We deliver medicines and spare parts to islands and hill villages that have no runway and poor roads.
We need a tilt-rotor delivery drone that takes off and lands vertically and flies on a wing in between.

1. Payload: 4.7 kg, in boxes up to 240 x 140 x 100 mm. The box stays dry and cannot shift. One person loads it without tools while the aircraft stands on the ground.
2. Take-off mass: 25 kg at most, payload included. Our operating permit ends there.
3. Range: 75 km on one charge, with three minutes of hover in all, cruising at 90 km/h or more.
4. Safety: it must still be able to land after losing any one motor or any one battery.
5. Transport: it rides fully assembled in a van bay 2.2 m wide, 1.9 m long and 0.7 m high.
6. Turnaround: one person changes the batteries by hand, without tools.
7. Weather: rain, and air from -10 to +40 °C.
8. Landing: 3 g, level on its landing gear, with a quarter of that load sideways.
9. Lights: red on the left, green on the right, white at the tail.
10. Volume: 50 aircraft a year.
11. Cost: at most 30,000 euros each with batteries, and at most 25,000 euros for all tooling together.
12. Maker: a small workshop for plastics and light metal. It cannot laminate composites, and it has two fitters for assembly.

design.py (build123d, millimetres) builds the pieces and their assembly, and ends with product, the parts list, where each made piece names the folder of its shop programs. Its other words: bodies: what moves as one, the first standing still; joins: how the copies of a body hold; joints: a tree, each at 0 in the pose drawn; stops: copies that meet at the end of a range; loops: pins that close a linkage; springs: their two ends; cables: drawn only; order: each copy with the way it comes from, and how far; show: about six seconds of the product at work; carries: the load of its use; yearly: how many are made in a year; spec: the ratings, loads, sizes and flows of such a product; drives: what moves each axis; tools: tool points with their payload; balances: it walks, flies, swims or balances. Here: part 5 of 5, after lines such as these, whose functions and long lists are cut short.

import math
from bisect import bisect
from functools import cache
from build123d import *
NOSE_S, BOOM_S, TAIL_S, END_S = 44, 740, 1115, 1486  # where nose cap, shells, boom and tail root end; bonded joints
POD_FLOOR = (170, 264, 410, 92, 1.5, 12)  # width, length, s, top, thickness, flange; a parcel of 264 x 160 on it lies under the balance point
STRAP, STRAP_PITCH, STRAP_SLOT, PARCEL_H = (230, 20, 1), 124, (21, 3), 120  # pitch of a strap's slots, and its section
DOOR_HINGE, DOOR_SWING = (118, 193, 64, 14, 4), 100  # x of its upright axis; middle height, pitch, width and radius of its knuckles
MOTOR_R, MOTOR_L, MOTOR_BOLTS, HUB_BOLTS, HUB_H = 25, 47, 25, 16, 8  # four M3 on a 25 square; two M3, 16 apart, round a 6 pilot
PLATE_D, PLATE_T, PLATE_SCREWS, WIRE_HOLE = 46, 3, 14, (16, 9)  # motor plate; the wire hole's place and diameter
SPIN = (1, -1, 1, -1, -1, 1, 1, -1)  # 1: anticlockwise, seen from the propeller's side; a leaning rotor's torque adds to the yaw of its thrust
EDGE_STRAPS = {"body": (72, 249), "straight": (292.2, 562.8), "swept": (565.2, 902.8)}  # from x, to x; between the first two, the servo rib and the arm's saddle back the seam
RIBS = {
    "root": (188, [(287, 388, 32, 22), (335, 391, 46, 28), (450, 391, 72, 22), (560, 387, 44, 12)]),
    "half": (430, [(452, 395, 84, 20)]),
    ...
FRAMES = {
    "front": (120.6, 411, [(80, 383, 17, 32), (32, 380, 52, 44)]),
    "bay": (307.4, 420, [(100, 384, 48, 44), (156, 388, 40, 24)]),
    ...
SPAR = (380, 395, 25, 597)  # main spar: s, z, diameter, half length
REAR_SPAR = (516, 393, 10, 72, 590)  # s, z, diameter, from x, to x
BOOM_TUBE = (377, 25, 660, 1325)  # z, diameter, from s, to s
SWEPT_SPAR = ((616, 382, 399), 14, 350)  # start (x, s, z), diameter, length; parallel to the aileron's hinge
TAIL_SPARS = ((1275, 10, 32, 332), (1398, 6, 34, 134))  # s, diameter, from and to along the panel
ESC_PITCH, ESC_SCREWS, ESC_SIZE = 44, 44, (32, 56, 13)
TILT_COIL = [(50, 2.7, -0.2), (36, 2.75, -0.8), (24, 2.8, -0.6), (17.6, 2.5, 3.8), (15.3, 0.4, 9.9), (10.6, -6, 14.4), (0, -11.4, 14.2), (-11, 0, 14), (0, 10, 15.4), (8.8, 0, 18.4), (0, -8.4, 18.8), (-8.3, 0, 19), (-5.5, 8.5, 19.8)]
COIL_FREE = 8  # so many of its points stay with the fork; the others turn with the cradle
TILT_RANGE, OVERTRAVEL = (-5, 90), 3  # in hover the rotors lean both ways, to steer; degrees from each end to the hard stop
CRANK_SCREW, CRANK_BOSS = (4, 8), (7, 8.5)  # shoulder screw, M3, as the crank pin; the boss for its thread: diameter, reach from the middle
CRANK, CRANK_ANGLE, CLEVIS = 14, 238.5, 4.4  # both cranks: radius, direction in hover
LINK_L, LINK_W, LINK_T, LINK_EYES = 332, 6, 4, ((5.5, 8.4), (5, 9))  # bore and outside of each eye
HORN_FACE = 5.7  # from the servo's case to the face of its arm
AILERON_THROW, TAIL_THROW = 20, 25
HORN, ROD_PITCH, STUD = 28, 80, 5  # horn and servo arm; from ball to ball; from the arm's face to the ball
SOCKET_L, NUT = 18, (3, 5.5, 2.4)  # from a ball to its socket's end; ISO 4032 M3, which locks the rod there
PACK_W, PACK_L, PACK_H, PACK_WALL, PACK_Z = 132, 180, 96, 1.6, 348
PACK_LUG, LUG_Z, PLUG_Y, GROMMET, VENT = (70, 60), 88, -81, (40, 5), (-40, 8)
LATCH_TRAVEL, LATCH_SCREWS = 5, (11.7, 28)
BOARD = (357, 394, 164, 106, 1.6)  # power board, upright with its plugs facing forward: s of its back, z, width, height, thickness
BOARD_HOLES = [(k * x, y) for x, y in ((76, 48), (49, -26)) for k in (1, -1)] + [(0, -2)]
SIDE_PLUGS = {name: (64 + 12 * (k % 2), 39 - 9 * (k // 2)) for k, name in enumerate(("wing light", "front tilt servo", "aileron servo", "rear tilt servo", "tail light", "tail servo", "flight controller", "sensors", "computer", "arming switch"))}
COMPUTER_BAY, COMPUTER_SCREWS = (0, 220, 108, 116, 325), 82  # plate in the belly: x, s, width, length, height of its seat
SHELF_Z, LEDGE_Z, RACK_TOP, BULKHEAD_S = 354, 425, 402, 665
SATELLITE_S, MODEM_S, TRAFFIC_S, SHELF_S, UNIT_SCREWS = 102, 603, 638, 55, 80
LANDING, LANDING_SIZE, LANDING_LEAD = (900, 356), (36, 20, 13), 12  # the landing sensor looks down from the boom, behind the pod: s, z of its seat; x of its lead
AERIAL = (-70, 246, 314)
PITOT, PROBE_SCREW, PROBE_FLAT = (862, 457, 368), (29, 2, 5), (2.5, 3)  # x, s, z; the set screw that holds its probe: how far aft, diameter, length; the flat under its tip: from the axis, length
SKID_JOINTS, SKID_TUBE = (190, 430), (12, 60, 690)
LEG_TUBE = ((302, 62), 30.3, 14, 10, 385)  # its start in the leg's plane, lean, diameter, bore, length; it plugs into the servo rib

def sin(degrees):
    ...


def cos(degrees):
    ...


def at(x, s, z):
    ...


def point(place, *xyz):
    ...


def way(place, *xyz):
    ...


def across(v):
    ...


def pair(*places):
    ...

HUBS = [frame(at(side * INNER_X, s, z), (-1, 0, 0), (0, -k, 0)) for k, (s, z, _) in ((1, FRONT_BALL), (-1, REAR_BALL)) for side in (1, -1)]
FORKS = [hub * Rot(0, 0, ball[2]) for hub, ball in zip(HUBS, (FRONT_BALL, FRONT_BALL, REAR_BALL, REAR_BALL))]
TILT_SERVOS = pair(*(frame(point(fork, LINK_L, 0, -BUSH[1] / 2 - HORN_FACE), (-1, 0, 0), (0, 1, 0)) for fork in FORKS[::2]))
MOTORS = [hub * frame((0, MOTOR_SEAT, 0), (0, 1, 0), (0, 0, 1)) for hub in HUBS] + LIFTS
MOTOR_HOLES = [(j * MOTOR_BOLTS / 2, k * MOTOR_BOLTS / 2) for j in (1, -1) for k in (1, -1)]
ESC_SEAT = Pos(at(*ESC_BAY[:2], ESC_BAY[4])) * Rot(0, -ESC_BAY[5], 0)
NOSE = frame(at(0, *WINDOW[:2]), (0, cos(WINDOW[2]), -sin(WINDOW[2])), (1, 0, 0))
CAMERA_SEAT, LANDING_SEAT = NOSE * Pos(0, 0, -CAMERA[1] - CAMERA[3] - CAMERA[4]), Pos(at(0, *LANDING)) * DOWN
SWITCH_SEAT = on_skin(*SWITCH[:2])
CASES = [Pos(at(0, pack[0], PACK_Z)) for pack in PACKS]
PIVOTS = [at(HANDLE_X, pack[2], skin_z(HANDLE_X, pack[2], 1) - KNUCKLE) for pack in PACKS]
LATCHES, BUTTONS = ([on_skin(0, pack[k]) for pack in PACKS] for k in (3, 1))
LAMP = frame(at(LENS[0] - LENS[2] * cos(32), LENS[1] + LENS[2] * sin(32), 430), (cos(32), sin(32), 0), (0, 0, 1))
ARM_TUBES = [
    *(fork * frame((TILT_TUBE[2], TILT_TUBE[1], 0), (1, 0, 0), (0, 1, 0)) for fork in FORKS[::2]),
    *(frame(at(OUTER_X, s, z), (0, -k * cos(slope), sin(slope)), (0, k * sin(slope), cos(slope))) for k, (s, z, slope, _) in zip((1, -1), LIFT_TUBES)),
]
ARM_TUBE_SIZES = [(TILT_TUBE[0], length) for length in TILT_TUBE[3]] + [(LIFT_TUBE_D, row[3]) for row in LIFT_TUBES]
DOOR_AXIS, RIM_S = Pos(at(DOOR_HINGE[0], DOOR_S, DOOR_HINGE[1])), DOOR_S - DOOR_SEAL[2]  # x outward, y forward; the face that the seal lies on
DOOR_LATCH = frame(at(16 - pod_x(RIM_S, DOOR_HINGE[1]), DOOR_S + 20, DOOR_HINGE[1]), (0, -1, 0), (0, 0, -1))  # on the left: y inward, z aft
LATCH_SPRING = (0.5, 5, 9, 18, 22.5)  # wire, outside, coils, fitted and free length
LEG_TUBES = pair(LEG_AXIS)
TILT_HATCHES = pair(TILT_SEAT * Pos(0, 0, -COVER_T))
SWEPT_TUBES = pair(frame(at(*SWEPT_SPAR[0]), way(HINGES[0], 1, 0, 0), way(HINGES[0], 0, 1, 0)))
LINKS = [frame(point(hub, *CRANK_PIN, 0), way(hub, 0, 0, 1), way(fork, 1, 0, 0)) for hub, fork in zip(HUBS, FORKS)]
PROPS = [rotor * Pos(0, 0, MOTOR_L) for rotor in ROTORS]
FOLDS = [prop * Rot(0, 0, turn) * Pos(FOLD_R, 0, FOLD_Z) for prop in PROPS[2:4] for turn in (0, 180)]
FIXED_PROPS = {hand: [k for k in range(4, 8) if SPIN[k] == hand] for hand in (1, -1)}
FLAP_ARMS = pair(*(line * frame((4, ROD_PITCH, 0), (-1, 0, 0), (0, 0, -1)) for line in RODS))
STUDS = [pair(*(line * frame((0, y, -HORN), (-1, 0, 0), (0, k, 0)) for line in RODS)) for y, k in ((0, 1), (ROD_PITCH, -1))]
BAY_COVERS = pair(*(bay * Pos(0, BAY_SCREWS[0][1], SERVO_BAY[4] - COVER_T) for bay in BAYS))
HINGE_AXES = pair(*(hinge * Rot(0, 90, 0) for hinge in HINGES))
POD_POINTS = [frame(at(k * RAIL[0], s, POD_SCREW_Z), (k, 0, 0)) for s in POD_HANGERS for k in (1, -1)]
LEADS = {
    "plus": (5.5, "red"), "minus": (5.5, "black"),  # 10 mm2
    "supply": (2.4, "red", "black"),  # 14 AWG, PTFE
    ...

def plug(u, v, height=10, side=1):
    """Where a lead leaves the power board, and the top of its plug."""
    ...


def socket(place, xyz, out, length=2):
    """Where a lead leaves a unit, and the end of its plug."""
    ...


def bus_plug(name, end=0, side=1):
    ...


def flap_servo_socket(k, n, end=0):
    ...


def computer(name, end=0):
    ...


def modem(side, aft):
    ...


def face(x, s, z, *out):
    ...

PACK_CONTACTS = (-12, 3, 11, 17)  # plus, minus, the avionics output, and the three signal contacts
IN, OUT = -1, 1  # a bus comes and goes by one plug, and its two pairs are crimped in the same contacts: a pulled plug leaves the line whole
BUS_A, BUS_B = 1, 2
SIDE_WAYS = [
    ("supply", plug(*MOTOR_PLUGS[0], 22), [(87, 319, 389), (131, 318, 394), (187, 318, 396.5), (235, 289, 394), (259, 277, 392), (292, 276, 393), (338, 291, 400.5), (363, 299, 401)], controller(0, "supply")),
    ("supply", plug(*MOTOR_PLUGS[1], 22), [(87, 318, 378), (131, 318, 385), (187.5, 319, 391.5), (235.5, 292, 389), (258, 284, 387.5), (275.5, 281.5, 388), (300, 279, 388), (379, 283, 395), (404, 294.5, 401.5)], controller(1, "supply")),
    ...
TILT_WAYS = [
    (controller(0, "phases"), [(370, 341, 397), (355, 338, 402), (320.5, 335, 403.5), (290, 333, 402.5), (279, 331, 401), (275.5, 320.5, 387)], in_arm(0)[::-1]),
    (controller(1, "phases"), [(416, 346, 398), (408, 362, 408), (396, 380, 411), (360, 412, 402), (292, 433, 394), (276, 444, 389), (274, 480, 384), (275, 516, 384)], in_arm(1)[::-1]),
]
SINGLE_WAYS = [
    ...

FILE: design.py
    ("thin", socket(LANDING_SEAT, (LANDING_LEAD, 0, 0), (0, 0, -1)), [(13.5, 895, 365), (17, 876, 367), (27, 740, 368.5), (44, 666, 368), (66.5, 632, 370), (84, 580.5, 369), (88.5, 500, 367.5), (92, 420, 365), (94, 365, 368), (89.5, 331, 367), (84, 307, 368), (84, 268, 352), (74, 226, 343), (56, 211, 336.5)], computer("landing sensor")),
    ("data", face(-25, SATELLITE_S, LEDGE_Z + 6, -1, 0, 0), [(-45, 96, 420), (-60, 88, 392), (-56, 86, 366), (-32, 90, 360), (-20, 102, 348), (-21.5, 121, 337), (-44, 158.5, 337), (-50.5, 181, 336)], computer("satellite modem")),
    ("thin", face(*AERIAL[:2], PACK_Z - 8, 0, 0, 1), [(-70.5, 246, 350), (-76, 240, 359), (-81.5, 228.5, 350), (-68, 224.5, 337)], computer("rod aerial")),
    # the loops to the tail, by the modem and both tail servos: bus A on the left, bus B on the right
    ("bus", bus_plug("tail", OUT, -1), [(-24, 331, 379), (-59, 329, 372), (-84, 338, 366), (-99, 363, 364), (-99, 420, 364), (-93, 500, 367), (-90.5, 582, 369.5), (-61.5, 599, 367.5)], modem(-1, 1)),
    ("bus", modem(-1, 3), [(-58, 609.5, 366), (-64, 630, 373), (-48.5, 666, 380), (-34.5, 740, 381.5), (-22, 900, 380), (-21, 940, 380), (-21, 1115, 380), (-25.5, 1175, 387.5), (-56, 1216, 405), (-86.5, 1250, 430.5), (-102, 1278.5, 448), (-101.5, 1311.5, 443)], flap_servo_socket(3, BUS_A, IN)),
    ("bus", flap_servo_socket(3, BUS_A, OUT), [(-105.5, 1313.5, 436.5), (-88, 1312, 424), (-57, 1312, 406), (-28, 1313, 394), (0, 1313, 391.5), (28, 1313, 394), (57, 1312, 406), (88, 1312, 424), (103.5, 1315, 435.5)], flap_servo_socket(2, BUS_A, IN)),
    ("bus", flap_servo_socket(2, BUS_A, OUT), [(111, 1305, 437.5), (103.5, 1268, 451.5), (82.5, 1248, 429.5), (59.5, 1217, 403.5), (29, 1195.5, 389), (11.5, 1180, 391.5), (-3, 1166.5, 391.5), (-16, 1140, 385), (-17.5, 1115, 380), (-18, 940, 379.5), (-18.5, 900, 379.5), (-31, 740, 381), (-52.5, 666, 377), (-92, 589.5, 376), (-98, 500, 371), (-103, 419.5, 368), (-104, 363, 369), (-88, 333, 371), (-58.5, 326, 373), (-22.5, 329, 380.5)], bus_plug("tail", IN, -1)),
    ("bus", bus_plug("tail", OUT), [(24, 331, 379), (59, 329, 372), (84, 338, 367), (98, 363, 364), (99, 420, 364), (93, 500, 366), (89.5, 582, 372.5), (64.5, 596.5, 369.5)], modem(1, 1)),
    ("bus", modem(1, 3), [(57.5, 609.5, 366), (64, 630, 373), (48.5, 666, 380), (34, 740, 381.5), (22, 900, 380), (21, 940, 380), (21, 1115, 380), (26, 1175, 386), (57, 1213, 404), (86.5, 1248, 431), (104.5, 1278, 451), (115.5, 1312, 450.5)], flap_servo_socket(2, BUS_B, IN)),
    ("bus", flap_servo_socket(2, BUS_B, OUT), [(120, 1315, 450), (95, 1306, 428), (57, 1308, 406), (28, 1309, 393), (0, 1309, 392), (-28, 1309, 393), (-57, 1308, 406), (-95, 1306, 428), (-119, 1315, 449)], flap_servo_socket(3, BUS_B, IN)),
    ("bus", flap_servo_socket(3, BUS_B, OUT), [(-123, 1308, 454.5), (-106.5, 1278, 450.5), (-87.5, 1247, 429.5), (-58.5, 1214.5, 405.5), (-27, 1184, 387.5), (-10.5, 1166, 390.5), (3, 1151, 399), (16, 1135, 384.5), (17, 1115.5, 380), (18.5, 940, 380), (20, 900, 381), (32, 740, 379.5), (51.5, 666, 379), (92.5, 590, 376.5), (98, 500, 371), (103, 420, 368), (104, 363, 370), (88, 333, 373), (58, 326, 373), (22, 329, 380)], bus_plug("tail", IN)),
    ("power", plug(*SIDE_PLUGS["computer"], side=-1), [(-71, 337, 398), (-88, 346, 386), (-90, 360, 369), (-92, 420, 368), (-86, 500, 371), (-79, 580, 371), (-63, 596, 367)], modem(-1, -4)),
    ("thin", face(29.5, MODEM_S + 18, 359, 0, -1, 0), [(28.5, 633, 359)], face(22, TRAFFIC_S + 1, 359, 1, 0, 0)[:1]),
    ("power", plug(*SIDE_PLUGS["tail light"], side=-1), [(-72, 335, 413), (-98, 341, 395), (-106, 363, 376), (-106, 420, 374), (-100, 500, 377), (-94, 590, 386), (-58, 666, 386), (-39, 740, 384), (-24, 900, 383), (-23, 940, 383), (-22.5, 1115, 385.5), (-13, 1200, 393.5), (0, 1275, 396), (0, 1398, 387)], face(0, END_S - 6, 387, 0, 1, 0)),
    # each pole of the arming switch has its own way
    ("power", plug(*SIDE_PLUGS["arming switch"], side=-1), [(-84, 340, 394), (-93, 352, 382), (-95, 366, 377), (-90, 420, 378), (-84, 516, 380), (-82, 570, 383), (-88, 587, 395)], socket(SWITCH_SEAT, (0, 6, -16), (0, 0, -1))),
    ("power", plug(*SIDE_PLUGS["arming switch"]), [(84, 340, 394), (92, 352, 382), (93, 366, 375), (88, 420, 376), (84, 516, 379), (80, 580, 384), (56, 602, 390), (-40, 604, 390), (-82, 604, 393)], socket(SWITCH_SEAT, (0, -6, -16), (0, 0, -1))),
]
PACK_WAYS = [  # in the case's frame
    ("plus", [(PACK_CONTACTS[0], -84.5, 20), (PACK_CONTACTS[0], -84.5, 32)]),  # plug to manager
    ("plus", [(-30, -81.4, 70), (-30, -72, 70)]),  # manager to the top cell
    ("minus", [(22, PLUG_Y, 12), (36, -78.5, 11), (48, -72, 9)]),  # plug to the bottom cell
    ("thin", [(PACK_CONTACTS[1], -84.5, 20), (PACK_CONTACTS[1], -84.5, 32)]),  # the manager's minus
    ("feed", [(PACK_CONTACTS[2], -84.5, 20), (PACK_CONTACTS[2], -84.5, 32)]),
    ("signals", [(PACK_CONTACTS[3], -84.5, 20), (PACK_CONTACTS[3], -84.5, 32)]),
    ("taps", [(20, -81.4, 46), (20, -72, 46)]),
]
BUTTON_WAY = [(GROMMET[0], PLUG_Y - 3, 76), *((x, PLUG_Y + y, PACK_H + z) for x, y, z in ((GROMMET[0], 0, -8), (GROMMET[0], 0, 3), (GROMMET[0], 1, 7), (38, 10, 11), (32, 40, 9)))]


def xyz(v):
    return [round(c, 4) for c in v]


def headings(points):
    """The direction of a smooth line through each of these points."""
    return [sum(((b - a) / (b - a).length ** 2 for a, b in zip(points[max(k - 1, 0):], points[max(k - 1, 0) + 1:k + 2])), Vector()).normalized() for k in range(len(points))]


def lead(kind, points, bodies=None):
    """The wires of a lead lie side by side round its way; at the board, they part to their pins."""
    (d, *colours), ahead = LEADS[kind], headings(points)
    count, on_board = len(colours), abs(points[0].Y + BOARD[0] - BOARD[4]) < 0.01
    radius, pins = (d / 2 / sin(180 / count) if count > 1 else 0), 7.2 if kind == "supply" else 2.5
    normal, wires = Vector(0, 0, 1) if abs(ahead[0].Z) < 0.8 and kind != "supply" else Vector(0, 1, 0) if abs(ahead[0].Y) < 0.8 else Vector(1, 0, 0), [[] for _ in colours]
    for k, (p, t) in enumerate(zip(points, ahead)):
        before = (t + ahead[max(k - 1, 0)]).normalized()
        normal = normal - before * 2 * normal.dot(before) if k else (normal - t * normal.dot(t)).normalized()
        apart = pins / 2 if on_board and k < 2 and count > 1 else radius
        for n, wire in enumerate(wires):
            wire.append([bodies[k] if bodies else "frame", xyz(p + (normal * cos(360 * n / count) + t.cross(normal) * sin(360 * n / count)) * apart), xyz(t)])
    return [{"d": d, "finish": f"{colour} rubber", "through": wire} for colour, wire in zip(colours, wires)]


def laid(start, points, end, on_left=False):
    return [across(p) if on_left else p for p in (*start, *(at(*p) for p in points), *end[::-1])]


def harness():
    cables = [wire for ways, on_left in ((SIDE_WAYS, False), (SIDE_WAYS, True), (SINGLE_WAYS, False)) for kind, *row in ways for wire in lead(kind, laid(*row, on_left))]
    for k, (fork, motor) in enumerate(zip(FORKS, MOTORS)):
        fixed = laid(*TILT_WAYS[k // 2], k % 2) + [point(fork, *p) for p in TILT_COIL[:COIL_FREE]]
        turning = [point(fork, *p) for p in TILT_COIL[COIL_FREE:]] + [point(motor, WIRE_HOLE[0] - 1, 0, z) for z in (-5, 2)]
        cables += lead("phases", fixed + turning, ["frame"] * len(fixed) + [NACELLES[k]] * len(turning))
    for case, button, end, side in zip(CASES, BUTTONS, ENDS, (1, -1)):
        ways = [(kind, [point(case, *p) for p in points]) for kind, points in PACK_WAYS]
        ways.append(("power", [point(case, *p) for p in BUTTON_WAY] + [point(button, *p) for p in ((12 * side, 0, -29), (0, 0, -18))]))
        cables += [wire for kind, points in ways for wire in lead(kind, points, [f"{end} pack"] * len(points))]
    return cables


# ================================================================ the product
SIDES = ("Right", "Left")
CORNERS = ("front right", "front left", "rear right", "rear left")
NACELLES = [f"{corner} nacelle" for corner in CORNERS]
ROTOR_NAMES = [f"{corner} {kind} rotor" for kind in ("inner", "outer") for corner in CORNERS]
SURFACES = ("right aileron", "left aileron", "right tail flap", "left tail flap")
ENDS, SHELLS, WELLS = ("front", "rear"), ("Lower shell-1", "Upper shell-1"), ("Front well-1", "Rear well-1")
BLADE_COPIES = [f"{side} folding blade-{k}" for side in SIDES for k in (1, 2)]
PROP_COPIES = dict(enumerate(("Right cruise propeller-1", "Left cruise propeller-1", "Blade yoke-1", "Blade yoke-2")))
PROP_COPIES |= {k: f"{name} propeller-{n + 1}" for hand, name in ((1, "Anticlockwise"), (-1, "Clockwise")) for n, k in enumerate(FIXED_PROPS[hand])}
HANDLE_LIFT = (86, 102)  # each handle stops on its lid
ARM_TUBE_NAMES = [f"{end} {kind} tube" for kind in ("tilt", "lift") for end in ("Front", "Rear")]


def one(name, k=0):
    return f"{name}-{k + 1}"


def batch(name, count, k=0):
    """The k-th batch of so many copies."""
    return [one(name, k * count + n) for n in range(count)]


def folder(name):
    return name.lower().replace(" ", "_")


def made(place, material="PA12", finish="white paint"):
    return {"folder": place, "material": material, "finish": finish}


def bought(name, finish, grams, material=None, **more):
    return {"bought": name, "finish": finish, "grams": grams, **({"material": material} if material else {}), **more}


def carbon(d, length, bore=None):
    bore = bore or d - 2
    return bought(f"carbon fibre tube {d} x {bore} x {length}", "black plastic", round(math.pi * (d * d - bore * bore) / 4 * length * 1.55 / 1000), "carbon fibre")


def m3(start, end, male=False):
    return {"male": male, "d": 3, "pitch": 0.5, "from": list(start), "to": list(end)}


def put(copies, source=None, travel=None, **more):
    step = {"put": [copies] if isinstance(copies, str) else copies, **more}
    if source is not None:
        step |= {"from": xyz(Vector(source).normalized()), "travel": travel}
    return step


def group(name, steps, source, travel):
    return [{"group": name, "steps": steps}, put("@" + name, source, travel)]


def hinge(name, on, moves, place, axis, **more):
    return {"name": name, "type": "hinge", "on": on, "moves": moves, "at": xyz(place.position), "axis": xyz(Vector(axis)), **more}


def z_of(place):
    return way(place, 0, 0, 1)


MOTOR = "brushless outer-rotor motor 5035, 320 rpm/V, 44 V 1500 W"
TILT_DRIVE = "brushless servo 40 x 20 x 37, steel gears 300:1, magnetic encoder, 24 V 4 N m, 1.8 A peak, two CAN ports, with arm"
FLAP_DRIVE = "wing servo 30 x 10 x 35, metal gears, 24 V 1.5 N m, 0.6 A peak, two CAN ports, with arm"
ALLOY, SHEET = "aluminium 7075-T6", "aluminium 6061-T6"
PIECES = {
    **{name: made(folder(name), "ASA") for name in ("Upper shell", "Lower shell")},
    **{f"{side} pod shell": made(folder(f"pod shell {side}"), "ASA") for side in SIDES},
    **{name: made(folder(name), "ASA", "black plastic") for name in ("Bay frame", "Rear frame", "Boom frame", *(f"{name.capitalize()} rib" for name in RIBS))},
    **{name: made(folder(name)) for name in ("Nose cap", "Boom", "Tail root", "Pod door", "Door rim", "Door latch", "Pod bow", "Rear pod frame", "Skid nose", "Skid tail", "Fairing cap", "Fairing base", "Front lid", "Rear lid", "Front handle", "Rear handle")},
    **{name: made(folder(name), finish="white plastic") for name in ("Front well", "Rear well", "Front frame", "Main frame", "Nose shelf", "Radio rack", "Front hatch rim", "Rear hatch rim", "Computer rim", "Board hood", "Radio hood", "Front pod frame", "Pod nose strap", "Pod keel strap", "Wire guide")},
    **{f"{side} {name}": made(folder(f"{name} {side}"), finish="white plastic") for side in SIDES for name in ("servo rib", "controller rim", "tilt rim", "lift rib", "aileron spar", *(f"{name} strap" for name in EDGE_STRAPS))},
    **{f"{side} {name}": made(folder(f"{name} {side}")) for side in SIDES for name in ("wing tip", "aileron", "pitot mast", "front tilt arm", "rear tilt arm", "front lift arm", "rear lift arm", "arm cover", "tail panel", "tail flap", "leg")},
    "Latch": made("latch", finish="white plastic"),
    "Pack case": made("pack_case", finish="white plastic"),
    "Nose window": bought("optical window 40 x 2, neutral grey glass, 70 % transmission, anti-reflection coated", "#14161a plastic", 6, "glass"),
    "Green lens": made("green_lens", "resin", "#bfeec0 plastic"),
    "Red lens": made("red_lens", "resin", "#d9898c plastic"),
    "Fork cap": made("fork_cap", ALLOY),
    "Fork base": made("fork_base", ALLOY),
    "Cradle": made("cradle", ALLOY, "black anodised aluminium"),
    "Blade yoke": made("blade_yoke", ALLOY, "black anodised aluminium"),
    "Tilt link": made("tilt_link", ALLOY, "aluminium"),
    "Tilt axle": made("tilt_axle", "stainless steel 303", "stainless steel"),
    "Link bush": made("link_bush", "phosphor bronze", "bronze"),
    "Motor plate": made("motor_plate", ALLOY, "black anodised aluminium"),
    "Cargo rail": made("cargo_rail", "aluminium 6063-T6", "black anodised aluminium"),

    "Cooling plate": made("esc_plate", SHEET),
    "Computer plate": made("computer_plate", SHEET),
    "Fin pack": made("fin_pack", "aluminium 3003-H14", "aluminium"),
    "Light heat sink": made("light_heat_sink", "aluminium 5052-H32", "aluminium"),
    "Servo cover": made("servo_cover", SHEET),
    "Tilt hatch": made("tilt_hatch", SHEET),
    "Pod floor": made("pod_floor", "aluminium 5052-H32", "aluminium"),
    "Avionics tray": made("avionics_tray", SHEET, "aluminium"),
    "Latch keeper": made("latch_keeper", SHEET, "aluminium"),
    "Pack cover": made("pack_cover", "PC V0", "black plastic"),
    "Latch spring": made("latch_spring", "stainless steel 304", "stainless steel"),
    "Power board": made("power_board", "FR4", "green plastic"),
    "Main spar": carbon(SPAR[2], 2 * SPAR[3]),
    "Boom tube": carbon(BOOM_TUBE[1], BOOM_TUBE[3] - BOOM_TUBE[2]),
    "Rear spar": carbon(REAR_SPAR[2], REAR_SPAR[4] - REAR_SPAR[3]),
    "Swept spar": carbon(*SWEPT_SPAR[1:]),
    **{name: carbon(d, last - first) for name, (_, d, first, last) in zip(("Tail spar", "Tail joiner"), TAIL_SPARS)},
    "Skid tube": carbon(SKID_TUBE[0], SKID_TUBE[2] - SKID_TUBE[1]),
    "Leg tube": carbon(LEG_TUBE[2], LEG_TUBE[4], LEG_TUBE[3]),
    **{name: carbon(*size) for name, size in zip(ARM_TUBE_NAMES, ARM_TUBE_SIZES)},
    "Motor stator": bought(MOTOR, "#1d1f22 paint", 165, threads=[m3((x, y, 0), (x, y, 5)) for x, y in MOTOR_HOLES]),
    "Motor bell": bought(MOTOR, "#1d1f22 paint", 105, threads=[m3((0, k * HUB_BOLTS / 2, MOTOR_L), (0, k * HUB_BOLTS / 2, MOTOR_L - 7)) for k in (1, -1)]),
    "Anticlockwise propeller": bought("carbon propeller 13 x 7, anticlockwise", "#26282c plastic", 27, "carbon fibre"),
    "Clockwise propeller": bought("carbon propeller 13 x 7, clockwise", "#26282c plastic", 27, "carbon fibre"),
    "Right cruise propeller": bought("carbon propeller 13 x 8.5, anticlockwise", "#26282c plastic", 27, "carbon fibre"),
    "Left cruise propeller": bought("carbon propeller 13 x 8.5, clockwise", "#26282c plastic", 27, "carbon fibre"),
    "Right folding blade": bought("carbon folding blade 13 x 7, right hand", "#26282c plastic", 11, "carbon fibre"),
    "Left folding blade": bought("carbon folding blade 13 x 7, left hand", "#26282c plastic", 11, "carbon fibre"),
    "Blade screw": bought("shoulder screw 4 x 12, M3", "blackened steel", 2, "steel", threads=[m3((0, 0, -12), (0, 0, -16), True)]),
    **{name: bought("shoulder screw 4 x 8, M3", "blackened steel", 2, "steel", threads=[m3((0, 0, -CRANK_SCREW[1]), (0, 0, -CRANK_SCREW[1] - 4), True)]) for name in ("Crank pin", "Socket screw")},
    "Eye bush": bought("PTFE-lined plain bearing 4 x 5.5 x 4", "bronze", 0.4, "steel"),
    "Speed controller": bought("speed controller 14S, 60 V 50 A, active brake, two CAN ports", "black plastic", 52, threads=[m3((0, k * ESC_SCREWS / 2, 0), (0, k * ESC_SCREWS / 2, 7)) for k in (1, -1)]),
    "Tilt servo": bought(TILT_DRIVE, "black anodised aluminium", 72),
    "Tilt servo arm": bought(TILT_DRIVE, "aluminium", 5, threads=[m3((CRANK, 0, HORN_FACE), (CRANK, 0, HORN_FACE - 4))]),
    "Flap servo": bought(FLAP_DRIVE, "black anodised aluminium", 28),
    "Flap servo arm": bought(FLAP_DRIVE, "aluminium", 3, threads=[m3((HORN, 0, 4), (HORN, 0, 1))]),
    "Ball stud": bought("ball joint M3", "stainless steel", 1, threads=[m3((0, 0, 0), (0, 0, -3), True)]),
    "Ball socket": bought("ball joint M3", "grey plastic", 1, threads=[m3((SOCKET_L, 0, 0), (9, 0, 0))]),
    "Cell block": bought("lithium-ion battery 12S, 44.4 V 814 Wh, with thermistors", "aluminium", 4150),
    "Battery manager": bought("battery management module 12S, 150 A, 250 A for 10 s: protection that trips on a short after 20 ms, fuse, two-way switch, pre-charge, avionics output limited to 10 A, CAN", "green plastic", 65),
    "Pack plug": bought("blind-mate battery plug 150 A, 250 A for 10 s, with one 15 A and three signal contacts, keyed", "black plastic", 22),
    "Pack socket": bought("blind-mate battery socket 150 A, 250 A for 10 s, with one 15 A and three signal contacts, keyed", "black plastic", 24),
    "Socket bush": bought("silicone tube 4 x 7, cut 7 long", "black rubber", 0.2, "silicone"),
    "Socket washer": bought("large washer ISO 7093 M4, 12 x 1", "stainless steel", 0.8, "steel"),
    "Cell pad": bought("self-adhesive soft foam strip 150 x 20 x 12", "grey rubber", 2, "foam"),
    "Pack vent": bought("push-in membrane vent 8, silicone", "black rubber", 0.4, "silicone"),
    "Pack grommet": bought("flanged silicone grommet 5", "black rubber", 0.2, "silicone"),
    "Pack pad": bought("self-adhesive foam pad 100 x 20", "grey rubber", 3, "foam"),
    "Pack button": bought("ring-lit push button 19 mm", "#e9f1f8 plastic", 8),
    "Arming switch": bought("sealed two-pole arming switch with detent, 60 V 1 A", "black plastic", 12),
    "Flight controller": bought("flight controller with inertial sensors, compass and barometer, two CAN ports, 5 V 2.5 W", "black plastic", 55),
    "Vision computer": bought("vision computer in a sealed metal case, two CAN ports, 9 to 60 V 12 W", "black anodised aluminium", 130, threads=[m3((0, k * COMPUTER_SCREWS / 2, 0), (0, k * COMPUTER_SCREWS / 2, 7)) for k in (1, -1)]),
    "Cellular modem": bought("cellular modem with patch aerials, two CAN ports, 9 to 60 V 4 W", "aluminium", 60),
    "Satellite modem": bought("satellite modem with patch aerial, 5 V 2 W", "aluminium", 35),
    "Traffic receiver": bought("ADS-B and FLARM receiver 5 V 1 W", "black plastic", 20),
    "Navigation receiver": bought("satellite navigation receiver with patch aerial, two CAN ports, 5 V 0.5 W", "black plastic", 24),
    "Nose camera": bought("camera module 5 V 1.5 W", "black plastic", 22),
    "Landing sensor": bought("downward camera with laser range finder, 5 V 1.5 W", "black plastic", 16),
    "Pitot probe": bought("pitot-static tube 4 x 44 with a flat on its 6 mm shank and two hose barbs at its rear", "stainless steel", 6),
    "Probe screw": bought("thread-forming set screw M2 x 5, flat point", "blackened steel", 0.1, "steel", threads=[{"male": True, "d": PROBE_SCREW[1], "pitch": -0.4, "from": [0, 0, 0], "to": [0, 0, -PROBE_SCREW[2]]}]),
    "Lead bush": bought("silicone sleeve 8 x 0.5, cut 3 long", "black rubber", 0.1, "silicone"),
    "Airspeed sensor": bought("differential pressure sensor 2.5 kPa, two CAN ports, 5 V 0.3 W", "black plastic", 8),
    "Rod aerial": bought("right-angle rod aerial, 2.4 GHz", "black plastic", 10),
    "Wing light": bought("LED navigation light 24 V 2 W", "clear", 3),
    "Tail light": bought("LED tail light 24 V 2 W", "#f2f2f2 plastic", 7),
    "Damper": bought("silicone gel vibration mount 8 x 8, M3, 3 N/mm", "black rubber", 2, threads=[m3((0, 0, 0), (0, 0, -5), True), m3((0, 0, 8), (0, 0, 2.5))]),
    **{name: bought("self-adhesive foam sealing strip 4 x 2", "grey rubber", grams, "foam") for name, grams in (("Hatch gasket", 4), ("Door seal", 2))},
    "Cargo strap": bought("lashing strap 20 x 900 with cam buckle", "black rubber", 22, "webbing", flexible=True),
    "Blanking plug": bought("rubber blanking plug 26", "white rubber", 2, "rubber"),
    "Port plug": bought("rubber blanking plug 13", "black rubber", 1, "rubber"),
    **{name: {"bought": size} for size, names in {
        "BEARING 688": ("Bearing outer ring", "Bearing inner ring"),
        "ISO2338 2x10": ("Fork dowel",), "ISO2338 2x16": ("Hinge pin",), "ISO2338 3x12": ("Handle pin",), "ISO2338 3x26": ("Door pin",), "ISO2338 4x10": ("Boom dowel",), "ISO2338 4x16": ("Catch pin",),
        "ISO4762 M2.5x10": ("Fork screw",), "ISO4762 M3x8": ("Motor screw",), "ISO4762 M3x14": ("Hub screw",), "ISO4762 M5x25": ("Rear leg bolt",), "ISO4762 M5x40": ("Front leg bolt",),
        "ISO7380 M3x6": ("Controller screw", "Computer screw", "Tray screw", "Board screw"), "ISO7380 M3x10": ("Link screw", "Fairing screw"), "ISO7380 M4x10": ("Rail screw",),
        "ISO7380 M5x10": ("Pod screw",), "ISO10642 M3x8": ("Plate screw",), "ISO10642 M3x10": ("Arm screw",), "ROD M3x60": ("Push rod",), "ISO4032 M3": ("Rod nut",), "ISO4032 M5": ("Leg nut",),
        "TAPPING 2.2x6.5": ("Flap servo screw", "Servo cover screw", "Arm cover screw", "Keeper screw", "Tilt hatch screw"), "TAPPING 2.9x9.5": ("Cooling plate screw", "Computer plate screw", "Tilt servo screw", "Modem screw", "Hood screw"), "TAPPING 2.9x13": ("Lid screw",),
        "INSERT M3x4": ("Horn insert", "Socket insert"), "INSERT M3x6": ("Plate insert", "Board insert", "Damper insert"), "INSERT M4x8": ("Rail insert",), "INSERT M5x10": ("Foot insert", "Pod insert"),
    }.items() for name in names},
}
BODIES, JOINS, JOINTS, LOOPS, STOPS, DRIVES, SPRINGS = {"frame": []}, [], [], [], [], [], []


def join(kind, piece, *others):
    JOINS.extend([piece, other, kind] for other in others)


def motor_steps(k):
    """The plate is screwed on from above, then the motor from below."""
    up = z_of(MOTORS[k])
    join("press", one("Motor plate", k), one("Lead bush", k))
    return [put(one("Motor plate", k), up, 20), put(batch("Plate screw", 2, k), up, 15), put(one("Lead bush", k), up, 10), put([one("Motor stator", k), one("Motor bell", k)], up, 20), put(batch("Motor screw", 4, k), -up, 30)]


def rotor(k):
    """Declares a rotor and gives the steps that fit its propeller."""
    name, up, steps = ROTOR_NAMES[k], z_of(MOTORS[k]), []
    BODIES[name] = [one("Motor bell", k), PROP_COPIES[k], *batch("Hub screw", 2, k)]
    JOINTS.append(hinge(name, NACELLES[k] if k < 4 else "frame", name, MOTORS[k], up * SPIN[k]))
    DRIVES.append({"joint": name, "by": [one("Motor stator", k), one("Motor bell", k)], "rated": 0.6, "peak": 1.2, "speed": 11500 * 6})
    steps = [put(PROP_COPIES[k], up, 20), put(batch("Hub screw", 2, k), up, 20)]
    for n in range(2 * k - 4, 2 * k - 2) if k in (2, 3) else ():
        fold, axis = f"{CORNERS[k]} blade {n % 2 + 1}", way(FOLDS[n], 0, 1, 0)
        BODIES[name].append(one("Blade screw", n))
        BODIES[fold] = [BLADE_COPIES[n]]
        JOINTS.append(hinge(fold, name, fold, FOLDS[n], axis, range=[0, 90], holds_by="load"))
        STOPS.extend({"joint": fold, "at": angle, "between": [BLADE_COPIES[n], PROP_COPIES[k]]} for angle in (0, 90))
        steps += [put(BLADE_COPIES[n], up, 20), put(one("Blade screw", n), axis, 25)]
    return steps


def tilt(k):
    """Declares a tilt axis with its crank and link, and gives the steps that build it onto the wing, where its link already stands out."""
    corner, nacelle, side, axis, outward = CORNERS[k], NACELLES[k], SIDES[k % 2], z_of(HUBS[k]), way(FORKS[k], -1, 0, 0)
    arm, arm_tube = f"{side} {ENDS[k // 2]} tilt arm-1", one(ARM_TUBE_NAMES[k // 2], k % 2)
    cap, base, cradle, axle, pin, link, servo, horn = (one(name, k) for name in ("Fork cap", "Fork base", "Cradle", "Tilt axle", "Crank pin", "Tilt link", "Tilt servo", "Tilt servo arm"))
    outer, inner, fairing_screws, arm_screws = (batch(name, 2, k) for name in ("Bearing outer ring", "Bearing inner ring", "Fairing screw", "Arm screw"))
    BODIES[nacelle] = [cradle, axle, pin, *inner, one("Motor plate", k), one("Lead bush", k), *batch("Plate screw", 2, k), one("Motor stator", k), *batch("Motor screw", 4, k), one("Fairing cap", k), one("Fairing base", k), *fairing_screws]
    BODIES[f"{corner} link"], BODIES[f"{corner} crank"] = [link, one("Eye bush", k)], [horn, one("Link bush", k), one("Link screw", k)]
    JOINTS.extend([hinge(f"{corner} tilt", "frame", nacelle, HUBS[k], axis, range=list(TILT_RANGE)), hinge(f"{corner} link", nacelle, f"{corner} link", LINKS[k], axis), hinge(f"{corner} crank", "frame", f"{corner} crank", TILT_SERVOS[k], axis)])
    LOOPS.append({"between": [f"{corner} link", f"{corner} crank"], "at": xyz(point(LINKS[k], LINK_L, 0, 0)), "axis": xyz(axis)})
    DRIVES.append({"joint": f"{corner} tilt", "by": [servo, horn], "rated": 3, "peak": 4, "speed": 60})
    join("press", cradle, axle)
    join("press", axle, *inner)
    join("press", link, one("Eye bush", k))
    join("press", cap, *batch("Fork dowel", 2, k))
    join("glue", cap, one("Wire guide", k))
    join("glue", arm_tube, arm, f"{side} servo rib-1")
    join("glue", arm, *SHELLS[k // 2:])
    unit_steps = [put(cradle), put(axle, axis, 25), *motor_steps(k), put([outer[0], inner[0]], axis, 10), put([outer[1], inner[1]], -axis, 10)]
    unit_steps += [put(base, -axis, 20), put(batch("Fork dowel", 2, k), axis, 20), put(cap, axis, 20), put(batch("Fork screw", 2, k), axis, 20), put(one("Wire guide", k), axis, 10)]
    return [
        put(arm_tube, outward, 60), put(arm, outward, 420), *group(f"{corner} tilt unit", unit_steps, outward, 80), put(arm_screws[0], axis, 20), put(arm_screws[1], -axis, 20), put(pin, axis, 25),
        put(one("Fairing cap", k), axis, 30), put(one("Fairing base", k), -axis, 30), put(fairing_screws[0], axis, 25), put(fairing_screws[1], -axis, 25),
    ]


def tilt_servo_steps(k):
    """On the bench, a servo goes into its rib and its link is screwed on."""
    inboard, link = z_of(TILT_SERVOS[k]), [put(one("Tilt link", k)), put(one("Eye bush", k), z_of(LINKS[k]), 10)]
    return [
        put([one("Tilt servo", k), one("Tilt servo arm", k)], -inboard, 40), put(batch("Tilt servo screw", 4, k), -inboard, 40), *group(f"{CORNERS[k]} link", link, way(FORKS[k], 0, -1, 0), 50),
        put(one("Link bush", k), path=[xyz(inboard * 6), xyz(way(FORKS[k], 0, -50, 0))]), put(one("Link screw", k), inboard, 45),
    ]


def cooled(name, plate, fins, units, screws, below):
    """The steps that bond fins to a plate, screw its units on, and lift it into the lower shell."""
    join("glue", plate, *fins)
    return group(name, [put(plate), put(fins, below, 20), put(units, -below, 20), put(screws, below, 25)], below, 30)


def surface(k):
    """Declares a control surface with its servo and rod; gives the steps for its pins, its servo and its rod."""
    name, flap_copy, throw = SURFACES[k], SURFACES[k].capitalize() + "-1", (AILERON_THROW, TAIL_THROW)[k // 2]
    along, below, pins = z_of(HINGE_AXES[k]), -z_of(BAY_COVERS[k]), batch("Hinge pin", 2, k)
    axis, servo, horn = along * (1, -1)[k % 2], one("Flap servo", k), one("Flap servo arm", k)
    studs, sockets = ([one(piece, k + n) for n in (0, 4)] for piece in ("Ball stud", "Ball socket"))
    nuts = batch("Rod nut", 2, k)
    BODIES[name] = [flap_copy, *pins, one("Horn insert", k), studs[0]]
    BODIES[f"{name} rod"], BODIES[f"{name} crank"] = [*sockets, one("Push rod", k), *nuts], [horn, studs[1]]
    JOINTS.extend([hinge(name, "frame", name, HINGE_AXES[k], axis, range=[-throw, throw]), hinge(f"{name} rod", name, f"{name} rod", STUDS[0][k] * Pos(0, 0, STUD), axis), hinge(f"{name} crank", "frame", f"{name} crank", FLAP_ARMS[k], axis)])
    LOOPS.append({"between": [f"{name} rod", f"{name} crank"], "at": xyz(point(STUDS[1][k], 0, 0, STUD)), "axis": xyz(axis)})
    DRIVES.append({"joint": name, "by": [servo, horn], "rated": 1, "peak": 1.5, "speed": 200})
    join("glue", flap_copy, *pins)
    join("press", flap_copy, one("Horn insert", k))
    forward = way(STUDS[0][k], 1, 0, 0)
    return (
        [put(flap_copy), put(one("Horn insert", k), -along, 10), put(pins[0], -along, 15), put(pins[1], along, 15)],
        [put([servo, horn], below, 30), put(batch("Flap servo screw", 2, k), below, 25), put(one("Servo cover", k), below, 35), put(batch("Servo cover screw", 2, k), below, 15)],
        group(f"{name} rod", [put([studs[0], sockets[0]]), put(one("Push rod", k), forward, 15), put(nuts[0], forward, 60), put(nuts[1], forward, 20), put([studs[1], sockets[1]], forward, 15)], -along, 12),
    )


def wing(k):
    """Steps for one side of the closed wing: arms with their motors, sensors, speed controllers, aileron and tip."""
    side, out = SIDES[k], Vector((1, -1)[k], 0, 0)
    tip, mast, cover = (f"{side} {name}-1" for name in ("wing tip", "pitot mast", "arm cover"))
    lens, along, below, lamp = ("Green lens-1", "Red lens-1")[k], z_of(SWEPT_TUBES[k]), -z_of(pair(ESC_SEAT)[k]), z_of(pair(LAMP)[k])
    under_hatch, sensors, plugs = -z_of(TILT_HATCHES[k]), [one("Navigation receiver", k), one("Airspeed sensor", k)], [one("Blanking plug", k + n) for n in (0, 2)]
    aileron, servo, linkage = surface(k)
    join("glue", tip, one("Tip rib", k), *SHELLS, lens, one("Light heat sink", k), one("Wing light", k))
    join("glue", one("Light heat sink", k), one("Wing light", k))
    join("glue", mast, SHELLS[0])
    join("glue", one("Tilt hatch", k), *sensors)
    join("press", SHELLS[0], *plugs)
    steps = [*tilt(k), *tilt(k + 2), *group(f"{side.lower()} sensors", [put(one("Tilt hatch", k)), put(sensors, -under_hatch, 15)], under_hatch, 25), put(batch("Tilt hatch screw", 4, k), under_hatch, 15)]
    steps += [put(plugs, DOWNWARD, 15), put(cover, out, 20), put(one("Arm cover screw", k), out, 20), *servo]
    steps += cooled(f"{side.lower()} controllers", one("Cooling plate", k), batch("Fin pack", 3, k), batch("Speed controller", 4, k), batch("Controller screw", 8, k), below) + [put(batch("Cooling plate screw", 6, k), below, 15)]
    for n in (0, 1):
        arm, motor, arm_tube, outward = f"{side} {ENDS[n]} lift arm-1", 4 + 2 * n + k, one(ARM_TUBE_NAMES[2 + n], k), -z_of(ARM_TUBES[2 + n])
        join("glue", arm_tube, arm, f"{side} lift rib-1")
        join("glue", arm, *SHELLS[:2 - n])
        join("press", arm, *batch("Plate insert", 2, motor - 4))
        steps += [put(arm_tube, outward, 120), put(arm, outward, 420), put(batch("Plate insert", 2, motor - 4), z_of(MOTORS[motor]), 15), *motor_steps(motor)]
    pitot = [put(mast), put(one("Pitot probe", k), FORWARD, 40), put(one("Probe screw", k), out, 10)]
    return steps + [*group(f"{side.lower()} aileron", aileron, along, 300), *linkage, put(tip, along, 80), put(one("Light heat sink", k), lamp, 30), put(one("Wing light", k), lamp, 30), put(lens, lamp, 50), *group(f"{side.lower()} pitot", pitot, DOWNWARD, 20)]


def tail(k):
    side, out = SIDES[k], z_of(HINGE_AXES[2 + k])
    panel, tubes = f"{side} tail panel-1", [one("Tail spar", k), one("Tail joiner", k)]
    pins, servo, linkage = surface(2 + k)
    join("glue", "Tail root-1", panel, *tubes)
    join("glue", panel, *tubes)
    return [put(tubes, out, 50), *group(f"{side.lower()} tail", [put(panel), *servo, *group(f"{side.lower()} tail flap", pins, -out, 320)], out, 280), *linkage]


def landing_gear(k):
    leg, ends, tubes = f"{SIDES[k]} leg-1", [one("Skid nose", k), one("Skid tail", k)], [one("Skid tube", k), one("Leg tube", k)]
    join("glue", leg, *ends, *tubes)
    join("glue", tubes[0], *ends)
    join("press", leg, one("Foot insert", k))
    steps = [put(leg), put(one("Foot insert", k), UPWARD, 15), put(tubes[1], z_of(LEG_TUBES[k]), 400), put(tubes[0], (0, 1, 0), 400), put(ends[0], (0, 1, 0), 140), put(ends[1], (0, -1, 0), 270)]
    return [*group(f"{SIDES[k].lower()} leg", steps, -z_of(LEG_TUBES[k]), 40), put(batch("Rear leg bolt", 2, k), DOWNWARD, 25), put(one("Front leg bolt", k), UPWARD, 70), put(one("Port plug", k), UPWARD, 15)]


def battery(k):
    """Declares a pack with its handle and latch, and gives the steps that build it and drop it into its well."""
    end, latch = ENDS[k], LATCHES[k]
    pack, lid_copy, grip, case = f"{end} pack", f"{end.capitalize()} lid-1", f"{end.capitalize()} handle-1", one("Pack case", k)
    cells, plug, manager, cover, button, keeper, spring = (one(name, k) for name in ("Cell block", "Pack plug", "Battery manager", "Pack cover", "Pack button", "Latch keeper", "Latch spring"))
    pins, pads, seals = batch("Handle pin", 2, k), batch("Cell pad", 2, k), [one("Pack grommet", k), one("Pack vent", k)]
    BODIES[pack] = [case, cells, plug, manager, cover, *pads, *seals, lid_copy, button, keeper, spring, *pins, *batch("Keeper screw", 2, k), *batch("Lid screw", 4, k)]
    BODIES[f"{end} handle"], BODIES[f"{end} latch"] = [grip], [one("Latch", k)]
    JOINTS.extend([
        {"name": pack, "type": "slide", "on": "frame", "moves": pack, "at": xyz(CASES[k].position), "axis": [0, 0, 1], "range": [0, 140], "comes_out": True, "holds_by": "hand", "after": {f"{end} latch": LATCH_TRAVEL, f"{end} handle": HANDLE_LIFT[k]}},
        {"name": f"{end} latch", "type": "slide", "on": pack, "moves": f"{end} latch", "at": xyz(latch.position), "axis": xyz(way(latch, 0, 1, 0)), "range": [0, LATCH_TRAVEL]},
        hinge(f"{end} handle", pack, f"{end} handle", Pos(0, PIVOTS[k].Y, PIVOTS[k].Z), (-1, 0, 0), range=[0, HANDLE_LIFT[k]], after={f"{end} latch": LATCH_TRAVEL}, holds_by="hand"),
    ])
    SPRINGS.append({"copy": spring, "from": [f"{end} latch", xyz(point(latch, 0, 30, -14.05))], "to": [pack, xyz(point(latch, 0, 30 + LATCH_SPRING[3], -14.05))]})
    join("glue", case, cells, plug, manager, cover)
    join("glue", cover, *pads)
    join("press", cover, *seals)
    join("glue", lid_copy, button, *pins)
    under = -z_of(latch)
    top = [put(lid_copy), put(one("Latch", k), path=[xyz(way(latch, 0, LATCH_TRAVEL, 0)), xyz(under * 25)]), put(spring, under, 15)]
    top += [put(keeper, under, 10), put(batch("Keeper screw", 2, k), under, 10), put(button, z_of(BUTTONS[k]), 25)]
    steps = [put(case), put(plug, UPWARD, 90), put(manager, UPWARD, 70), put(cells, UPWARD, 95), *group(f"{end} cover", [put(cover), put(pads, DOWNWARD, 10), put(seals, UPWARD, 10)], UPWARD, 20), *group(f"{end} lid", top, UPWARD, 40), put(batch("Lid screw", 4, k), DOWNWARD, 18)]
    fold_down = put(grip, UPWARD, 40, turn={"at": xyz(PIVOTS[k]), "axis": [-1, 0, 0], "angle": 75}, aside={one("Latch", k): xyz(way(latch, 0, LATCH_TRAVEL, 0))})
    return [*group(pack, steps, UPWARD, 140), fold_down, put(pins[0], (1, 0, 0), 25), put(pins[1], (-1, 0, 0), 25)]


def fitted_well(k):
    """A well with its pads and its floating socket."""
    inserts, pads = batch("Socket insert", 2, k), batch("Pack pad", 2, k)
    join("press", WELLS[k], *inserts)
    join("glue", WELLS[k], *pads)
    return [put(WELLS[k]), put(inserts, UPWARD, 100), put(one("Pack socket", k), UPWARD, 100), put(batch("Socket bush", 2, k), UPWARD, 100), put(batch("Socket washer", 2, k), UPWARD, 100), put(batch("Socket screw", 2, k), UPWARD, 100), put(pads, UPWARD, 90)]


def skeleton():
    """The spars are bonded in the rear well; the ribs are threaded on and stay free to slide."""
    steps = [*fitted_well(1), put(batch("Rail insert", 4), DOWNWARD, 15), put("Main spar-1", (1, 0, 0), 700)]
    join("press", WELLS[1], *batch("Rail insert", 4))
    join("glue", WELLS[1], "Main spar-1", *batch("Rear spar", 2))
    for k, side in enumerate(SIDES):
        out, rib, nuts = Vector((1, -1)[k], 0, 0), f"{side} servo rib-1", batch("Leg nut", 2, k)
        ribs = [one("Root rib", k), rib, one("Half rib", k), one("Panel rib", k), f"{side} lift rib-1"]
        for piece in ribs:
            join("glue", piece, *SHELLS)
        join("glue", rib, *nuts)
        join("press", rib, one("Port plug", k))
        join("glue", ribs[4], one("Swept spar", k))
        on_bench = [put(rib), put(nuts, UPWARD, 45), *tilt_servo_steps(k), *tilt_servo_steps(k + 2)]
        steps += [put(one("Rear spar", k), out, 40), put(ribs[0], out, 420), *group(f"{side.lower()} servo rib", on_bench, out, 380), put(ribs[2], out, 180), put(ribs[3], out, 50), put(ribs[4], out, 60)]
    return group("skeleton", steps, UPWARD, 160)


def avionics():
    """Nose cap, nose shelf and radio rack are fitted out on the bench."""
    nose, shelf_copy, rack = z_of(NOSE), "Nose shelf-1", "Radio rack-1"
    join("glue", "Nose cap-1", *SHELLS, "Nose camera-1", "Nose window-1")
    join("glue", shelf_copy, SHELLS[0], "Front frame-1")
    join("glue", rack, SHELLS[0], "Rear frame-1", "Boom frame-1", "Boom tube-1", "Traffic receiver-1")
    join("glue", "Avionics tray-1", *batch("Flight controller", 2))
    join("glue", "Front frame-1", "Satellite modem-1")
    join("press", shelf_copy, *batch("Damper insert", 4))
    front = [put(shelf_copy), put(batch("Damper insert", 4), UPWARD, 15), put(batch("Damper", 4), UPWARD, 15)]
    front += [put("Avionics tray-1", UPWARD, 10), put(batch("Tray screw", 4), UPWARD, 15), put(batch("Flight controller", 2), UPWARD, 10)]
    rear = [put(rack), put(["Cellular modem-1", "Traffic receiver-1"], UPWARD, 60), put(batch("Modem screw", 2), UPWARD, 60), put("Radio hood-1", UPWARD, 60), put(batch("Hood screw", 2, 1), UPWARD, 60)]
    return [*group("avionics", front, UPWARD, 100), *group("radios", rear, UPWARD, 110), *group("nose", [put("Nose cap-1"), put("Nose camera-1", -nose, 45), put("Nose window-1", nose, 20)], UPWARD, 110)]


def airframe():
    """Everything inside is bonded into the lower shell; the upper shell closes it, and the power board goes in through the hatch."""
    lower, upper = SHELLS
    rims, frames = ["Front hatch rim-1", "Rear hatch rim-1"], [f"{name.capitalize()} frame-1" for name in FRAMES]
    low_rims, aileron_spars = ["Computer rim-1", *(f"{side} {name} rim-1" for side in SIDES for name in ("controller", "tilt"))], [f"{side} aileron spar-1" for side in SIDES]
    outer_ribs, inserts = [one(name, k) for k in (0, 1) for name in ("Swept rib", "Tip rib")], batch("Board insert", len(BOARD_HOLES))
    straps = [f"{side} {name} strap-1" for side in SIDES for name in EDGE_STRAPS]
    join("glue", lower, upper, *straps, *low_rims, *aileron_spars, *frames, *outer_ribs, WELLS[0], "Boom-1")
    join("glue", upper, *straps, *rims, *aileron_spars, *frames, *outer_ribs, "Boom-1")
    join("glue", WELLS[0], *frames[:2], "Rod aerial-1")
    join("glue", WELLS[1], *frames[2:4])
    join("glue", "Hatch gasket-1", *rims)
    join("glue", rims[1], "Arming switch-1")
    join("glue", frames[4], "Boom-1", "Boom tube-1", *batch("Boom dowel", 2))
    join("glue", "Boom-1", "Tail root-1", "Landing sensor-1", *batch("Boom dowel", 2))
    join("glue", "Tail root-1", "Tail light-1")
    join("press", frames[2], *inserts)
    top = [put(upper)]
    for k, rim in enumerate(rims):
        pins = batch("Catch pin", 2, k)
        join("glue", rim, *pins)
        top += [put(rim, DOWNWARD, 110), put(pins[0], (-1, 0, 0), 20), put(pins[1], (1, 0, 0), 20)]
    return [
        put(lower), put(straps + low_rims + aileron_spars, UPWARD, 110), *skeleton(), *avionics(), *group("main frame", [put(frames[2]), put(inserts, FORWARD, 15)], UPWARD, 160), put(frames[:2] + frames[3:], UPWARD, 160),
        put("Satellite modem-1", UPWARD, 30), *group("front well", fitted_well(0), UPWARD, 140), put(outer_ribs, UPWARD, 60), *(put(one("Swept spar", k), z_of(SWEPT_TUBES[k]), 340) for k in (0, 1)),
        *group("top", top + [put("Arming switch-1", z_of(SWITCH_SEAT), 25)], UPWARD, 130), put("Hatch gasket-1", UPWARD, 70), put("Rod aerial-1", DOWNWARD, 30),
        put("Power board-1", path=[(0, 2, 0), (0, 0, 160)]), put(batch("Board screw", len(BOARD_HOLES)), FORWARD, 20), put("Board hood-1", UPWARD, 60), put(batch("Hood screw", 2), UPWARD, 60),
        *cooled("computer", "Computer plate-1", batch("Fin pack", 2, 3), "Vision computer-1", batch("Computer screw", 2), Vector(DOWNWARD)), put(batch("Computer plate screw", 4), DOWNWARD, 25),
        put(batch("Boom dowel", 2), AFT, 15), put("Boom tube-1", AFT, 90), put("Boom-1", AFT, 590), put("Landing sensor-1", DOWNWARD, 20), put("Tail root-1", AFT, 220), put("Tail light-1", AFT, 15),
    ]


def pod_door():
    """Declares the door and its latch, and gives the steps that hang it on its rim and fit it out through the rim."""
    inward, keeper, spring, screws, pins = way(DOOR_LATCH, 0, 1, 0), one("Latch keeper", 2), one("Latch spring", 2), batch("Keeper screw", 2, 2), batch("Door pin", 2)
    BODIES["pod door"], BODIES["door latch"] = ["Pod door-1", keeper, spring, *screws], ["Door latch-1"]
    JOINTS.extend([
        hinge("pod door", "frame", "pod door", DOOR_AXIS, UPWARD, range=[0, DOOR_SWING], after={"door latch": LATCH_TRAVEL}, holds_by="hand"),
        {"name": "door latch", "type": "slide", "on": "pod door", "moves": "door latch", "at": xyz(DOOR_LATCH.position), "axis": xyz(inward), "range": [0, LATCH_TRAVEL]},
    ])
    STOPS.append({"joint": "pod door", "at": DOOR_SWING, "between": ["Pod door-1", "Door rim-1"]})
    SPRINGS.append({"copy": spring, "from": ["door latch", xyz(point(DOOR_LATCH, 0, 30, -14.05))], "to": ["pod door", xyz(point(DOOR_LATCH, 0, 30 + LATCH_SPRING[3], -14.05))]})
    join("glue", "Door rim-1", "Door seal-1", *pins)
    hung = [put("Door rim-1"), put("Door seal-1", AFT, 10), put("Pod door-1", AFT, 30), put(pins[0], UPWARD, 30), put(pins[1], DOWNWARD, 30)]
    return hung + [put("Door latch-1", path=[xyz(inward * 10.2), xyz(Vector(FORWARD) * 90)]), put(spring, FORWARD, 70), put(keeper, FORWARD, 70), put(screws, FORWARD, 70)]


def cargo():
    front, bow, rear, shells = "Front pod frame-1", "Pod bow-1", "Rear pod frame-1", [f"{side} pod shell-1" for side in SIDES]
    straps, right = ["Pod nose strap-1", "Pod keel strap-1"], (1, 0, 0)
    join("glue", *shells)
    join("glue", "Pod floor-1", front, rear)
    for piece in (front, bow, rear, "Door rim-1", *straps):
        join("glue", piece, *shells)
    inserts = [[put(one("Pod insert", n), z_of(POD_POINTS[n]), 15) for n in (2 * k, 2 * k + 1)] for k in (0, 1)]
    join("press", bow, *batch("Pod insert", 2))
    join("press", rear, *batch("Pod insert", 2, 1))
    steps = [put("Pod floor-1"), put(batch("Cargo strap", 2), in_place="threaded"), put(front, FORWARD, 50), put(rear, AFT, 50), *inserts[1], put(shells[1], (-1, 0, 0), 160)]
    steps += [put(straps, right, 160), *group("bow", [put(bow), *inserts[0]], right, 120), *group("pod tail", pod_door(), right, 260), put(shells[0], right, 160)]
    return [put(batch("Cargo rail", 2), DOWNWARD, 15), put(batch("Rail screw", 4), DOWNWARD, 15), *group("pod", steps, DOWNWARD, 20), *(put(one("Pod screw", k), z_of(place), 15) for k, place in enumerate(POD_POINTS))]


UPWARD, DOWNWARD, FORWARD, AFT = (0, 0, 1), (0, 0, -1), (0, 1, 0), (0, -1, 0)
ORDER = airframe() + [step for stage, count in ((wing, 2), (tail, 2), (landing_gear, 2), (rotor, 8), (battery, 2)) for k in range(count) for step in stage(k)] + cargo()
TILTS, FOLD_JOINTS = [f"{corner} tilt" for corner in CORNERS], [f"{corner} blade {n}" for corner in CORNERS[2:] for n in (1, 2)]

product = {
    "name": "Tilt-rotor delivery drone",
    "yearly": 50,
    "balances": True,
    "pieces": PIECES,
    "bodies": BODIES,
    "joins": JOINS,

    "joints": JOINTS,
    "loops": LOOPS,
    "stops": STOPS,
    "springs": SPRINGS,
    # A 13 x 7 rotor gives 33 N at 9,000 rpm, in hover, and 55 N at its top speed of 11,500: 1.8 times the permitted weight of 245 N in all.
    # The 13 x 8.5 pair pulls 15 N each at 28 m/s and 9,000 rpm, and 18 N each at 40 m/s and 11,500; the controllers brake the other six to a stop.
    # The servos' ratings hold at the joint, through 1:1 parallel cranks.
    # The balance point lies at s = 424, near the middle of the rotors and 16 ahead of the neutral point of wing and tail; the parcel is strapped down under it.
    "drives": DRIVES,
    "carries": [{"on": ["Pod floor-1"], "newtons": 46}],
    "tools": [{"on": "Pod floor-1", "at": [0, -POD_FLOOR[2], POD_FLOOR[3] + PARCEL_H / 2], "payload_kg": 4.7}],
    # Rails, all on the power board:
    #   44.4 V (50.4 V full), 120 A in hover (137 A once sagged to 39 V), 270 A peak: both packs in parallel, each through its manager and floating socket to two M6 terminals of 250 A.
    #     Either pack carries a landing, with 250 A for 10 s in hand. The managers conduct both ways, so braking current returns to the cells; two suppressor diodes clamp the bus.
    #     Eight branches, each a 40 A cartridge fuse that breaks 10 kA, an XT60 plug and two wires of 14 AWG to a speed controller of 60 V and 50 A;
    #     from there three phase wires of 14 AWG through the arm's tube to the motor, 34 A peak. The motors run sensorless, and are braked by their controllers.
    #   Avionics, 44.4 V, right and left apart: each side takes both packs' avionics outputs through diodes, so either pack feeds both.
    #     An output carries 7.3 A at most, is limited to 10 A in its manager, and has a 15 A contact and a wire of 16 AWG to itself.
    #     The right side feeds the vision computer, the left one the cellular modem, and each side two converters, each behind its own fuse.
    #   24 V right and 24 V left, 5 A each, 4.9 A with every servo at its peak: a TPS54560 each.
    #     Each feeds its side's two tilt servos, aileron and tail servo (driver and encoder inside) and wing light; the left one also the tail light.
    #   5 V right and 5 V left, 0.7 A each: a TPS54560 each, for its side's flight controller, navigation receiver and airspeed sensor.
    #     Every lead has its own fuse and locking plug on the board, reached from the empty front well.
    #   Buses: CAN A and CAN B, each one line through every unit, from one wing by the nose and the tail to the other, and terminated in its plugs at the aileron servos.
    #     They share no lead, plug or socket, and either one flies the aircraft. A unit's pulled plug takes only that unit off that bus.
    #     Nose camera, landing sensor, rod aerial and satellite modem plug into the vision computer, the traffic receiver into the cellular modem.
    #     Two hoses lead from the barbs of each pitot probe to those of its airspeed sensor.
    #   In a pack, the manager has both poles, the cell taps and thermistors, the button, and the plug's four small contacts: avionics output, arming line and one bus.
    #   Stop: each pole of the arming switch joins one pack's own avionics output to its arming line, with no converter between. Open, it leaves all eight motors dead.
    #     Each pack's button switches that pack off.
    #   Leads are threaded with bare contacts, which then go into their keyed housings; each has a loop of slack at its unit, by which the computer hangs under the belly to be plugged.
    #     They are laced together every 100 mm, and a tilting motor's wires run in a braided sleeve, 5 across, from their guide to the motor. Slack, lacing and sleeves are not drawn
    "cables": harness(),
    "order": ORDER,
    "show": [
        {"move": dict.fromkeys(FOLD_JOINTS, 90) | dict.fromkeys(ROTOR_NAMES, 360), "seconds": 0.7},
        {"move": dict.fromkeys(ROTOR_NAMES, 1440), "seconds": 0.8, "steady": True},
        {"move": dict.fromkeys(TILTS, 90) | dict.fromkeys(ROTOR_NAMES, 2880), "seconds": 1.5, "steady": True},
        {"move": dict.fromkeys(FOLD_JOINTS, 0) | dict.fromkeys(ROTOR_NAMES[:2], 3600) | dict(zip(SURFACES, (20, -20, 25, 25))), "seconds": 0.8, "steady": True},
        {"move": dict.fromkeys(ROTOR_NAMES[:2], 4320) | dict(zip(SURFACES, (-20, 20, -25, -25))), "seconds": 0.8, "steady": True},
        {"move": dict.fromkeys(TILTS + list(SURFACES), 0) | dict.fromkeys(FOLD_JOINTS, 90) | dict.fromkeys(ROTOR_NAMES[:2], 5400) | dict.fromkeys(ROTOR_NAMES[2:], 3960), "seconds": 1.5, "steady": True},
        {"move": dict.fromkeys(FOLD_JOINTS, 0) | {"door latch": LATCH_TRAVEL}, "seconds": 0.3},
        {"move": {"pod door": DOOR_SWING}, "seconds": 0.7},
    ],
    "spec": {"size": [1980, None, None], "grams": 22800, "volts": 44.4},
}
